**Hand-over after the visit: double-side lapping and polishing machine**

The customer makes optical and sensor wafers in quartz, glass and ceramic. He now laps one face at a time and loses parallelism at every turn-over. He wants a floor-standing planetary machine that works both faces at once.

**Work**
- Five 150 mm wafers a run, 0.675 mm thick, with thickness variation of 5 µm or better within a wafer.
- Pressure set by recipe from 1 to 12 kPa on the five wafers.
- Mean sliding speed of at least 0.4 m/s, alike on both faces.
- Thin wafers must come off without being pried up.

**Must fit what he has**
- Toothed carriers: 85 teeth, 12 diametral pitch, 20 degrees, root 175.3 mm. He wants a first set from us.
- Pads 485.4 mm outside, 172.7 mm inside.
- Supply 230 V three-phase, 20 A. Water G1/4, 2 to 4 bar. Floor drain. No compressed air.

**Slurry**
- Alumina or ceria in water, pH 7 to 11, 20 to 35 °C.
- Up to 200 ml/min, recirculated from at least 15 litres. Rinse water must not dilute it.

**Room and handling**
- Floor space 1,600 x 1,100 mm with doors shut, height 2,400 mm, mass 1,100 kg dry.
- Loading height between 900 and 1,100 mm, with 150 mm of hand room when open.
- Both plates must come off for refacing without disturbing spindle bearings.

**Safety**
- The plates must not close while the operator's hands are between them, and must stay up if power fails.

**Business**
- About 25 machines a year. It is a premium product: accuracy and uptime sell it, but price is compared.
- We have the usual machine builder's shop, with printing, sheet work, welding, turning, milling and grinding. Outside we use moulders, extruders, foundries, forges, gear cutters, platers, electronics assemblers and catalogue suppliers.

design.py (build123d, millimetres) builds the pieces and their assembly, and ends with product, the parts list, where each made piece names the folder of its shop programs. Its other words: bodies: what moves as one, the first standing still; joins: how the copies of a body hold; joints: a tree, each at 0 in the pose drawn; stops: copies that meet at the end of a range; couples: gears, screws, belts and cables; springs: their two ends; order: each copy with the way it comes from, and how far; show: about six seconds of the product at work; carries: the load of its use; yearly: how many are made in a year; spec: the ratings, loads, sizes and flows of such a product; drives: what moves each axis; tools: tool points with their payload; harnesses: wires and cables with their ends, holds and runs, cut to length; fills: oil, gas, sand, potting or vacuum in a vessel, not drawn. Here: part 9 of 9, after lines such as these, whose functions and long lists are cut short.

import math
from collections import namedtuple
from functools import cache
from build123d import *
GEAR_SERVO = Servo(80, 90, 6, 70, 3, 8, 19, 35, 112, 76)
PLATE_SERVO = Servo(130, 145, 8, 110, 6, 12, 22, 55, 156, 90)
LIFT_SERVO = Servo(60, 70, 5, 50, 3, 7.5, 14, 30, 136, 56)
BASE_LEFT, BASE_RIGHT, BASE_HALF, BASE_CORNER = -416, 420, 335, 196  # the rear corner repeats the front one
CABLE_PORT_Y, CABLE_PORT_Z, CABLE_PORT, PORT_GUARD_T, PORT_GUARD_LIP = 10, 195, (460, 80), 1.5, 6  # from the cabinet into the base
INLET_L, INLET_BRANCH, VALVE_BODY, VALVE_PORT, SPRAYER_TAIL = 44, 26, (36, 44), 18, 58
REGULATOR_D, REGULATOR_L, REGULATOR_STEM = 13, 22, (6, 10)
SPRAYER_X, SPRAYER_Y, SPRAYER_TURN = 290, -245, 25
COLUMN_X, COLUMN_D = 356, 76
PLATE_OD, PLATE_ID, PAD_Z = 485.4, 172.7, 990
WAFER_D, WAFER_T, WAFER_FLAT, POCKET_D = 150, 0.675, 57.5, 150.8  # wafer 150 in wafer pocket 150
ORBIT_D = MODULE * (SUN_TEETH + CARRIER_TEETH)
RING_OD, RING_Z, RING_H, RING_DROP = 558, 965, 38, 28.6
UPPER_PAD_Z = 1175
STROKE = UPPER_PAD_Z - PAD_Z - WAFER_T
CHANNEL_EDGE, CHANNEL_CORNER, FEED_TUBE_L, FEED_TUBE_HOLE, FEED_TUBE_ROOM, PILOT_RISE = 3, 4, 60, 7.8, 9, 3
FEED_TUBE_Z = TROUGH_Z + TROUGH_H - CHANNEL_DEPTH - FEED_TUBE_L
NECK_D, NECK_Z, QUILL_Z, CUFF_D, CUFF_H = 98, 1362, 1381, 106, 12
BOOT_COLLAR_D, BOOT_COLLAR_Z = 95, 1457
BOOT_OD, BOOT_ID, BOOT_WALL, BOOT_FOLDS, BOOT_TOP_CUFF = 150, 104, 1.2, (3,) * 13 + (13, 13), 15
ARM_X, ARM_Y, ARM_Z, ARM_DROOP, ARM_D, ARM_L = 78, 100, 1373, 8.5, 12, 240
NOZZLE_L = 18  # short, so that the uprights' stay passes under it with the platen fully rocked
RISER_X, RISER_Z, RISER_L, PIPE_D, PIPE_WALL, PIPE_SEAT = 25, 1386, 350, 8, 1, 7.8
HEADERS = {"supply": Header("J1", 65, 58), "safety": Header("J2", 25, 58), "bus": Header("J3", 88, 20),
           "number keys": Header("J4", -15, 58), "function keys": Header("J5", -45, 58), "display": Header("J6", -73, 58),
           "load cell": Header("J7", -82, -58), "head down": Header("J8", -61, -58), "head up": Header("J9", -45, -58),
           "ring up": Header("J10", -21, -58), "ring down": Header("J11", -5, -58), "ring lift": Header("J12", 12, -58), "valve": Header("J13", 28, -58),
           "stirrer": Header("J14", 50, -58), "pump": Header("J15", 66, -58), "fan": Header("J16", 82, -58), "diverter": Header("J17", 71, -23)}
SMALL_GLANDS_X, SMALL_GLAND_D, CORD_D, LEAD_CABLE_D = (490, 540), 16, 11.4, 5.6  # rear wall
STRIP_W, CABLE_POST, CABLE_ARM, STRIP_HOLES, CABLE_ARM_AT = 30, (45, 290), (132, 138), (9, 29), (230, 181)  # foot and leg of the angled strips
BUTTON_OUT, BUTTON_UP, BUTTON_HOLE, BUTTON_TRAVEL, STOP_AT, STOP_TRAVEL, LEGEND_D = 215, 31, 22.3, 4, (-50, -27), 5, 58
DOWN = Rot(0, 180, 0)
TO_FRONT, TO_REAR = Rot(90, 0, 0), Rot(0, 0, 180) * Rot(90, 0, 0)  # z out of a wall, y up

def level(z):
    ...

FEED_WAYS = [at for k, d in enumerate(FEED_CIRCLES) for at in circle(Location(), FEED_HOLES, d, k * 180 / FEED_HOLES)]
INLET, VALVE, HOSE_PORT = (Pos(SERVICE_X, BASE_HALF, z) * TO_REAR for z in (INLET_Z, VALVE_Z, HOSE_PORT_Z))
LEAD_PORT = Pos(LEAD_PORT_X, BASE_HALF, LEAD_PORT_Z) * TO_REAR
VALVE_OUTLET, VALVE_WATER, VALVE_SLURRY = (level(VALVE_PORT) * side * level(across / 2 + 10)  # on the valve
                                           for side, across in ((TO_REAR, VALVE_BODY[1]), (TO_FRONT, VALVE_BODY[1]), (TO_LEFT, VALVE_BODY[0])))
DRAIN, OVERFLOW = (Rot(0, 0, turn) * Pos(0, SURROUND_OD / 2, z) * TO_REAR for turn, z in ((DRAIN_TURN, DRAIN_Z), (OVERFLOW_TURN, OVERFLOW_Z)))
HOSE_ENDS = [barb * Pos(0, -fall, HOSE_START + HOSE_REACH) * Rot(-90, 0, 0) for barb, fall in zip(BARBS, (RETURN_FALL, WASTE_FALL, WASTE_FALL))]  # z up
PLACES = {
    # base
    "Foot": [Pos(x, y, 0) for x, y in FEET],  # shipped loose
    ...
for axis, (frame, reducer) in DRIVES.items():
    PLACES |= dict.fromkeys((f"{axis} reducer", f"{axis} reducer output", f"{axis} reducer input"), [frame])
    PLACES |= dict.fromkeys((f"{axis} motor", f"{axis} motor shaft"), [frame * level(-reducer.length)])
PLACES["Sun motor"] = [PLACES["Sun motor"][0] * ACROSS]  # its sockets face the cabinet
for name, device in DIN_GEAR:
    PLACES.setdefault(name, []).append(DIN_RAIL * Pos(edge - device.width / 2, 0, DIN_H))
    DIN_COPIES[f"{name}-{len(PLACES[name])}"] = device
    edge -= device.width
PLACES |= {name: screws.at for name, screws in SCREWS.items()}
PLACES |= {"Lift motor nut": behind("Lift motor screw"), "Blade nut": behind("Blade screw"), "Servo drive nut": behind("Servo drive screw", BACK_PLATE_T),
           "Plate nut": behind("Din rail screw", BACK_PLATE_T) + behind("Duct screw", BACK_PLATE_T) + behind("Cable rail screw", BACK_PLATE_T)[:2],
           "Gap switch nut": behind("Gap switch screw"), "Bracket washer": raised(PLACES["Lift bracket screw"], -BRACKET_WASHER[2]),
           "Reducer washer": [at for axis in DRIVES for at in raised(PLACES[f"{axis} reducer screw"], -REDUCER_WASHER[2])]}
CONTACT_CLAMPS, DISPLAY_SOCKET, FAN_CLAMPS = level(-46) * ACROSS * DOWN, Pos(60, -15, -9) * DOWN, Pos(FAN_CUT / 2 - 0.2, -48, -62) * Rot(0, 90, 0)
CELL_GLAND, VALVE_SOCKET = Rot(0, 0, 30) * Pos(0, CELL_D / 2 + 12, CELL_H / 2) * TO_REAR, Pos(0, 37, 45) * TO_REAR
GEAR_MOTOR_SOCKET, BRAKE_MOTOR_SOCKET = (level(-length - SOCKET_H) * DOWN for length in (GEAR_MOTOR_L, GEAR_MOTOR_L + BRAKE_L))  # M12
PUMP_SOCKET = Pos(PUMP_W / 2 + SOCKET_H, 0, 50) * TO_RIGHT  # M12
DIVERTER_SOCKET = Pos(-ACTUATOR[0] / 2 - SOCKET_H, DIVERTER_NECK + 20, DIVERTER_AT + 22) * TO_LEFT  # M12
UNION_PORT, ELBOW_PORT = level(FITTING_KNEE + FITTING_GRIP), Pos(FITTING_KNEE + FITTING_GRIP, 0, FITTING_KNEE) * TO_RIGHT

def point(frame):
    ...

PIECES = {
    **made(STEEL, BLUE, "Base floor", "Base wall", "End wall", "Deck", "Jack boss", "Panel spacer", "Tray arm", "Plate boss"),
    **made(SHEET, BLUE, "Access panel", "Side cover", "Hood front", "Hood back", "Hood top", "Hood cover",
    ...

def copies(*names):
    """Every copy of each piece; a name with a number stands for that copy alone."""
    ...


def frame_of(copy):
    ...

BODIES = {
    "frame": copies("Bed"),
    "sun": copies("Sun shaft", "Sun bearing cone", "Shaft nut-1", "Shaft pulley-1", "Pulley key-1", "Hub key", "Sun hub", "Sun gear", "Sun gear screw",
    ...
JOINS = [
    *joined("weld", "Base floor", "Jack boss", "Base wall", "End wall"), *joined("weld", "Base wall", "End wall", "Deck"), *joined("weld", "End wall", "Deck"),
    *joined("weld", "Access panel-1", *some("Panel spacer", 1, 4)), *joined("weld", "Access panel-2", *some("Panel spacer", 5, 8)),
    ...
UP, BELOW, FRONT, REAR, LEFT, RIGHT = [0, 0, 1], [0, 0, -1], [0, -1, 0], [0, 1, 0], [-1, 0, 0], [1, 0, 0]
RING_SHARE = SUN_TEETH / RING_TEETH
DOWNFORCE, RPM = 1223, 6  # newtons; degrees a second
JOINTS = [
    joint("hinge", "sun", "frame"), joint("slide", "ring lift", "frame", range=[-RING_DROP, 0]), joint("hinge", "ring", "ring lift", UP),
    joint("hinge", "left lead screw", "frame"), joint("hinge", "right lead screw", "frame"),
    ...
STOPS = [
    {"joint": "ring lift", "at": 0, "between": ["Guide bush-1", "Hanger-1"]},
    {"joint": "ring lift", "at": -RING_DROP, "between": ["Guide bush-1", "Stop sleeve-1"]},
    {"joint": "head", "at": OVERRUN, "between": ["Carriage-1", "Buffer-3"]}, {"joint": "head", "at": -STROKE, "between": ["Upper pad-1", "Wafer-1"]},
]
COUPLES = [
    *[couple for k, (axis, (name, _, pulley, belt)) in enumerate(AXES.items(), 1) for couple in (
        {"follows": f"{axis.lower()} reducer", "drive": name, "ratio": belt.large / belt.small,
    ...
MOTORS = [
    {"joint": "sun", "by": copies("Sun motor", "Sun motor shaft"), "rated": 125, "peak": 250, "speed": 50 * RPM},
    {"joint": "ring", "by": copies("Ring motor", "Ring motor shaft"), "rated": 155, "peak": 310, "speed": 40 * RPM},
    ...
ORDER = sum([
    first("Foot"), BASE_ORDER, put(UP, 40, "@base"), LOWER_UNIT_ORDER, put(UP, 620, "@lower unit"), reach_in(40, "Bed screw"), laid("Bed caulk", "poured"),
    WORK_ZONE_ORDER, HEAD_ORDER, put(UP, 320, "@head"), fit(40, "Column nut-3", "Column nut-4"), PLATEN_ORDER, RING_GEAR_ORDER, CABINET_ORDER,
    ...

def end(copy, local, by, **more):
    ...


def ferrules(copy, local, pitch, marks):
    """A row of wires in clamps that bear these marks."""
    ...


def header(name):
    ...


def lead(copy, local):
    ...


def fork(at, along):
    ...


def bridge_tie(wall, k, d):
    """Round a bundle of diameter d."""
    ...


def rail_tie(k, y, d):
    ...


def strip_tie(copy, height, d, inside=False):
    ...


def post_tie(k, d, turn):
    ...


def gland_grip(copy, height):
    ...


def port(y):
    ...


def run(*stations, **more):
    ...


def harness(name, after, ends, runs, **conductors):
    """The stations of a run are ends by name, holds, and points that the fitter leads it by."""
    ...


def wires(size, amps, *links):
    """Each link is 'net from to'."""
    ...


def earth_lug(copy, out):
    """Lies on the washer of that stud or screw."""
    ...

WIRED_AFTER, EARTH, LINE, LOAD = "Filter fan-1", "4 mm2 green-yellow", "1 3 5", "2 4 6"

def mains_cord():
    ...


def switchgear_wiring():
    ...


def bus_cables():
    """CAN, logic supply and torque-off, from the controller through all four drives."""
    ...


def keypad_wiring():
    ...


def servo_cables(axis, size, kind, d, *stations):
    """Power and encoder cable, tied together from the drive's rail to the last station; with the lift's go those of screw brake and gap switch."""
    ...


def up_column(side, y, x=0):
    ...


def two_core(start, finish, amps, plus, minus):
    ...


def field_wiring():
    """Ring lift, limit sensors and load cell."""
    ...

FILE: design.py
def slurry_wiring():
    """Rinse valve, stirrer, pump, fan and diverter."""
    units = {"valve": lead("Rinse valve-1", VALVE_SOCKET), "stirrer": end("Stirrer motor-1", GEAR_MOTOR_SOCKET, "M12 4", fitted_in_place=True),
             "pump": end("Pump-1", PUMP_SOCKET, "M12 4", fitted_in_place=True), "fan": ferrules("Filter fan-1", FAN_CLAMPS, 5, "1 2"),
             "diverter": end("Drain diverter-1", DIVERTER_SOCKET, "M12 4", fitted_in_place=True)}
    refs, d = {name: HEADERS[name].ref for name in units}, LEAD_CABLE_D
    relief, front, rear = rail_tie(0, -85, 14), bridge_tie("Cabinet back", 3, 14), bridge_tie("Cabinet back", 4, 12)
    valves = rail_tie(2, 220, 10)
    runs = [*[run(ref, point(frame_of("Controller board-1") * Pos(HEADERS[name].x, HEADERS[name].y - 35, 72 if name == "diverter" else 52)), relief)
              for name, ref in refs.items()],
            run(relief, (520, -55, 130), front, rear, cover="ties"), run(rear, (600, 345, 125), "fan"),
            run(front, (500, 190, 115), (BASE_RIGHT, 226, CABLE_PORT_Z - 22), rail_tie(1, 220, 10), valves, (366, 256, 645), "valve"),
            run(rear, gland_grip("Small gland-1", 20), (470, 490, 200), (400, 480, 370), "pump"),
            run(rear, gland_grip("Small gland-2", 20), (500, 500, 180), (400, 420, 230), bridge_tie("Base wall", 4, d),
                bridge_tie("Base wall", 5, d), (240, 420, 690), "stirrer"),
            run(valves, (320, 255, 632), bridge_tie("Base wall", 9, d), bridge_tie("Base wall", 10, d), point(LEAD_PORT * Pos(-35, 0, -50)),
                point(LEAD_PORT * level(-15)), point(LEAD_PORT * level(15)), point(DRAIN * Pos(-80, 0, 130)), "diverter")]
    loads = {"valve": (0.2, "+24V_AUX", "VALVE"), "stirrer": (2.5, "+24V_STIR", "STIRRER"), "pump": (1.2, "+24V_AUX", "PUMP"), "fan": (0.25, "+24V_AUX", "GND"),
             "diverter": (0.2, "+24V_AUX", "DIVERTER")}
    return harness("Slurry unit and fan", "@tank lid", units | {ref: header(name) for name, ref in refs.items()}, runs,
                   cables=[two_core(refs[name], name, *load) for name, load in loads.items()])


def hose(name, size, start, finish, *stations, after=WIRED_AFTER):
    """start and finish: a copy, and its port."""
    return harness(name, after, {"inlet": end(*start, "fitting"), "outlet": end(*finish, "fitting")}, [run("inlet", *stations, "outlet")],
                   cables=[{"kind": "PU hose {}x{}".format(*size), "d": size[0], "from": "inlet", "to": "outlet"}])


SERVO_BUNDLE, LIFT_BUNDLE, SLURRY_HOSE = 13, 15, (PIPE_D, PIPE_D - 2 * PIPE_WALL)
LIFT_TIE = post_tie(2, LIFT_BUNDLE, 90)
HOSES = [
    hose("Suction hose", SLURRY_HOSE, ("Tube union-1", UNION_PORT), ("Tube elbow-2", ELBOW_PORT), after="@tank lid"),
    hose("Pump hose", SLURRY_HOSE, ("Tube elbow-1", ELBOW_PORT), ("Rinse valve-1", VALVE_SLURRY),
         (345, 515, 455), point(HOSE_PORT * level(60)), point(HOSE_PORT * level(-20)), (290, 270, 480), after="@tank lid"),
    hose("Slurry line", SLURRY_HOSE, ("Rinse valve-1", VALVE_OUTLET), ("Tube elbow-3", ELBOW_PORT),
         (350, 312, 650), bridge_tie("Base wall", 6, PIPE_D), bridge_tie("Base wall", 7, PIPE_D),
         bridge_tie("Base wall", 8, PIPE_D), (-COLUMN_X, 60, 615), *up_column(-1, 9),
         (-COLUMN_X - 5, 65, 1605), (-355, 250, 1550), post_tie(1, PIPE_D, 90), (10, 314, 1560), strip_tie("Cable post-5", 225, PIPE_D), (62, 268, 1945),
         post_tie(3, PIPE_D, 0), (66, 180, 1765)),
    hose("Rinse hose", (6, 4), ("Water inlet-1", level(-INLET_BRANCH) * TO_REAR * level(9)), ("Flow regulator-1", level(REGULATOR_L))),
    hose("Sprayer hose", (10, 6), ("Water inlet-1", level(-INLET_L) * DOWN), ("Sprayer-1", level(-SPRAYER_TAIL) * DOWN),
         bridge_tie("End wall", 0, 10), bridge_tie("End wall", 1, 10), (382, -235, 420), (365, -275, 270), (310, -275, 190), (270, -255, 270), (SPRAYER_X, SPRAYER_Y, 480)),
]
HARNESSES = [
    mains_cord(), switchgear_wiring(), keypad_wiring(), *bus_cables(), field_wiring(), slurry_wiring(), *HOSES,
    harness("Door bond", "@door", {"cabinet": earth_lug("Earth stud-3", BELOW), "door": earth_lug("Earth stud-5", BELOW)},
            [run("cabinet", (880, 395, 420), (905, 360, 375), (945, 340, 420), "door")],
            wires=wires("4 mm2 green-yellow flex", 0, "PE cabinet.1 door.1")),
    harness("Base bond", WIRED_AFTER, {"cabinet": earth_lug("Earth stud-4", REAR), "base": earth_lug("Earth screw-1", BELOW)},
            [run("cabinet", (480, -205, 140), port(-200), (385, -240, 190), "base")], wires=wires(EARTH, 0, "PE cabinet.1 base.1")),
    harness("Bridge bond", WIRED_AFTER, {"base": earth_lug("Earth screw-2", REAR), "bridge": earth_lug("Earth screw-3", RIGHT)},
            [run("base", (360, -25, 645), *up_column(1, 0, -14), (355, -28, 1568), (382, -62, 1535), "bridge")], wires=wires(EARTH, 0, "PE base.1 bridge.1")),
    servo_cables("sun", GEAR_SERVO, "4x1", 7.5, port(208), rail_tie(1, 180, SERVO_BUNDLE), rail_tie(2, 180, SERVO_BUNDLE),
                 (300, 202, 650), fork((190, 204, 618), LEFT)),
    servo_cables("ring", GEAR_SERVO, "4x1", 7.5, port(-25), rail_tie(1, -70, SERVO_BUNDLE), (325, -150, 425), fork((190, -215, 424), LEFT)),
    servo_cables("upper", PLATE_SERVO, "4x1.5", 8.5, port(115), rail_tie(1, 60, SERVO_BUNDLE), rail_tie(2, 12, SERVO_BUNDLE), *up_column(1, 8), (362, 95, 1640),
                 strip_tie("Cable post-1", 225, SERVO_BUNDLE, True), (305, 192, 1995), strip_tie("Cable arm-1", CABLE_ARM[1] - 15, SERVO_BUNDLE)),
    servo_cables("lift", LIFT_SERVO, "6x0.75", 8.1, port(50), rail_tie(1, 0, LIFT_BUNDLE), rail_tie(2, -12, LIFT_BUNDLE), *up_column(1, -8),
                 (335, 65, 1625), (345, 230, 1560), LIFT_TIE, (110, 290, 1630), strip_tie("Cable post-4", 275, LIFT_BUNDLE, True)),
]


def flow(inlet, outlet, bar, clear):
    return {"of": "water", "bar": bar, "in": point(inlet), "out": point(outlet), "bore": clear}


FLOWS = [flow(Pos(RISER_X, ARM_Y, RISER_Z + RISER_L - 3), PLACES["Drip nozzle"][0] * level(NOZZLE_L - 2), 0.5, 1.8),
         flow(FEED_WAYS[0] * level(FEED_TUBE_Z + FEED_TUBE_L - 3), FEED_WAYS[0] * level(UPPER_PAD_Z + 3), 0, 5),
         *[flow(outlet * level(-9), mouth * level(5), 0, 18) for outlet, mouth in zip((DRAIN, DRAIN, OVERFLOW), HOSE_ENDS)], flow(INLET, INLET * level(3 - INLET_L), 4, 5)]


def hand_buttons(travel):
    """The head travels only while both are held."""
    return {"left button": travel, "right button": travel}


product = {
    "name": "Double-side lapping and polishing machine",
    "yearly": 25,
    "pieces": PIECES, "bodies": BODIES, "joins": JOINS, "joints": JOINTS, "stops": STOPS, "couples": COUPLES, "drives": MOTORS,
    # The boot is a bellows, clamped to the boot collar and the quill cap, and stretches between them with next to no force
    "springs": [{"copy": "Boot-1", "from": ["frame", [0, 0, BOOT_COLLAR_Z + BOOT_TOP_CUFF]], "to": ["head", [0, 0, QUILL_Z]]}],
    # Supplies: 230 V three-phase, 20 A, comes through the mains gland to the isolator, main breaker Q1, contactor K1 and distribution block X1, and on to the four servo drives.
    #   Control breaker Q2 feeds the 24 V 10 A supply G1; the controller board fuses each 24 V branch, and makes 5 V for the display.
    # Sun and ring motors (750 W, 4.5 A): gear servo drives; power and encoder cables through the cable port, the ring's with a bow for its lift.
    # Upper motor (1500 W, 8.5 A): upper servo drive. Lift motor (400 W, 2.6 A), its brake (24 V, 0.3 A) and the screw brake (24 V, 0.85 A): lift servo drive.
    #   Their screened cables rise in the right column, the upper motor's with a loop for the stroke. The drives take commands and logic supply from the bus cables.
    # Ring lift motor and stirrer motor (24 V, 2.5 A), pump (1.2 A), rinse valve and diverter (0.2 A) and filter fan (0.25 A): outputs of the controller board, two-core cables.
    #   The ring lift's brake opens whenever its motor is fed, and keeps the lead screws from creeping under the lap's vibration.
    # Load cell and two head sensors (left column) and two ring sensors: inputs of the controller board.
    # Stop button, door switch and reset: safety relay K2, which drops the contactor and takes the drives' torque off, so that the head's two brakes close.
    #   On the controller board it also shuts the gates to ring lift, stirrer and pump.
    # Hand buttons: safety relay K3. Its contacts 13-14 and 23-24 close the lift drive's own two torque-off channels; 33-34 tells the controller.
    #   With either channel open the lift has no torque and both its brakes are shut, whatever the controller asks; the drive trips if the two disagree.
    # Gap switch: its two contacts lie across those of K3, so that the lift holds the force hands-off once no finger fits between the plates.
    # Earth: the cord's stud on the cabinet; a wire of its own to the switchgear, the door, the base and the bridge; a core in each servo's cable.
    "harnesses": HARNESSES,
    "tools": [{"on": "Lower pad-1", "at": [ORBIT_D / 2, 0, PAD_Z], "payload_kg": 10}, {"on": "Upper pad-1", "at": [0, 0, UPPER_PAD_Z], "payload_kg": 0}],
    "carries": [{"on": ["Lower pad-1"], "newtons": DOWNFORCE}],
    "fills": [{"in": "Slurry tank-1", "of": "water", "litres": 15}],
    "order": ORDER,
    "show": [{"move": hand_buttons(-BUTTON_TRAVEL), "seconds": 0.3}, {"move": {"head": -STROKE}, "seconds": 1.3}, {"move": hand_buttons(0), "seconds": 0.2},
             {"move": {"sun": 720, "ring": 720 * RING_SHARE, "spindle": 720, "pump": 720, "stirrer": 1440, "fan": 1440}, "seconds": 3, "steady": True},
             {"move": hand_buttons(-BUTTON_TRAVEL), "seconds": 0.2}, {"move": {"head": 0}, "seconds": 1.3},
             {"move": hand_buttons(0) | {"ring lift": -RING_DROP}, "seconds": 0.7}],
    "spec": {"size": [1422, 940, 2184], "grams": 948000,
             "volts": 230, "watts": 3700, "wafer": WAFER_D, "rpm": 58, "range_c": [20, 35], "meets": ["alumina slurry", "ceria slurry", "water"],
             "mates": [["Lower pad-1", "wafer pocket 150", point(PLACES["Wafer"][0]), UP], ["Wafer-1", "wafer 150"], ["Water inlet-1", "G1/4"]],
             "wetted": copies("Slurry tank", "Suction pipe", "Stirrer", "Riser pipe", "Feed block", "Feed arm",
                              "Drip nozzle", "Slurry trough", "Feed tube", "Upper subplate", "Upper plate", "Lower plate", "Lower subplate", "Sun gear", "Sun hub",
                              "Upper pad", "Lower pad", "Carrier", "Ring gear", "Ring bowl", "Drain pan", "Drain barb", "Drain hose",
                              "Drain diverter", "Waste hose", "Suction strainer", "Drip skirt"),
             "flows": FLOWS, "loads": [{"on": "Upper pad-1", "newtons": DOWNFORCE, "way": UP}]},
}
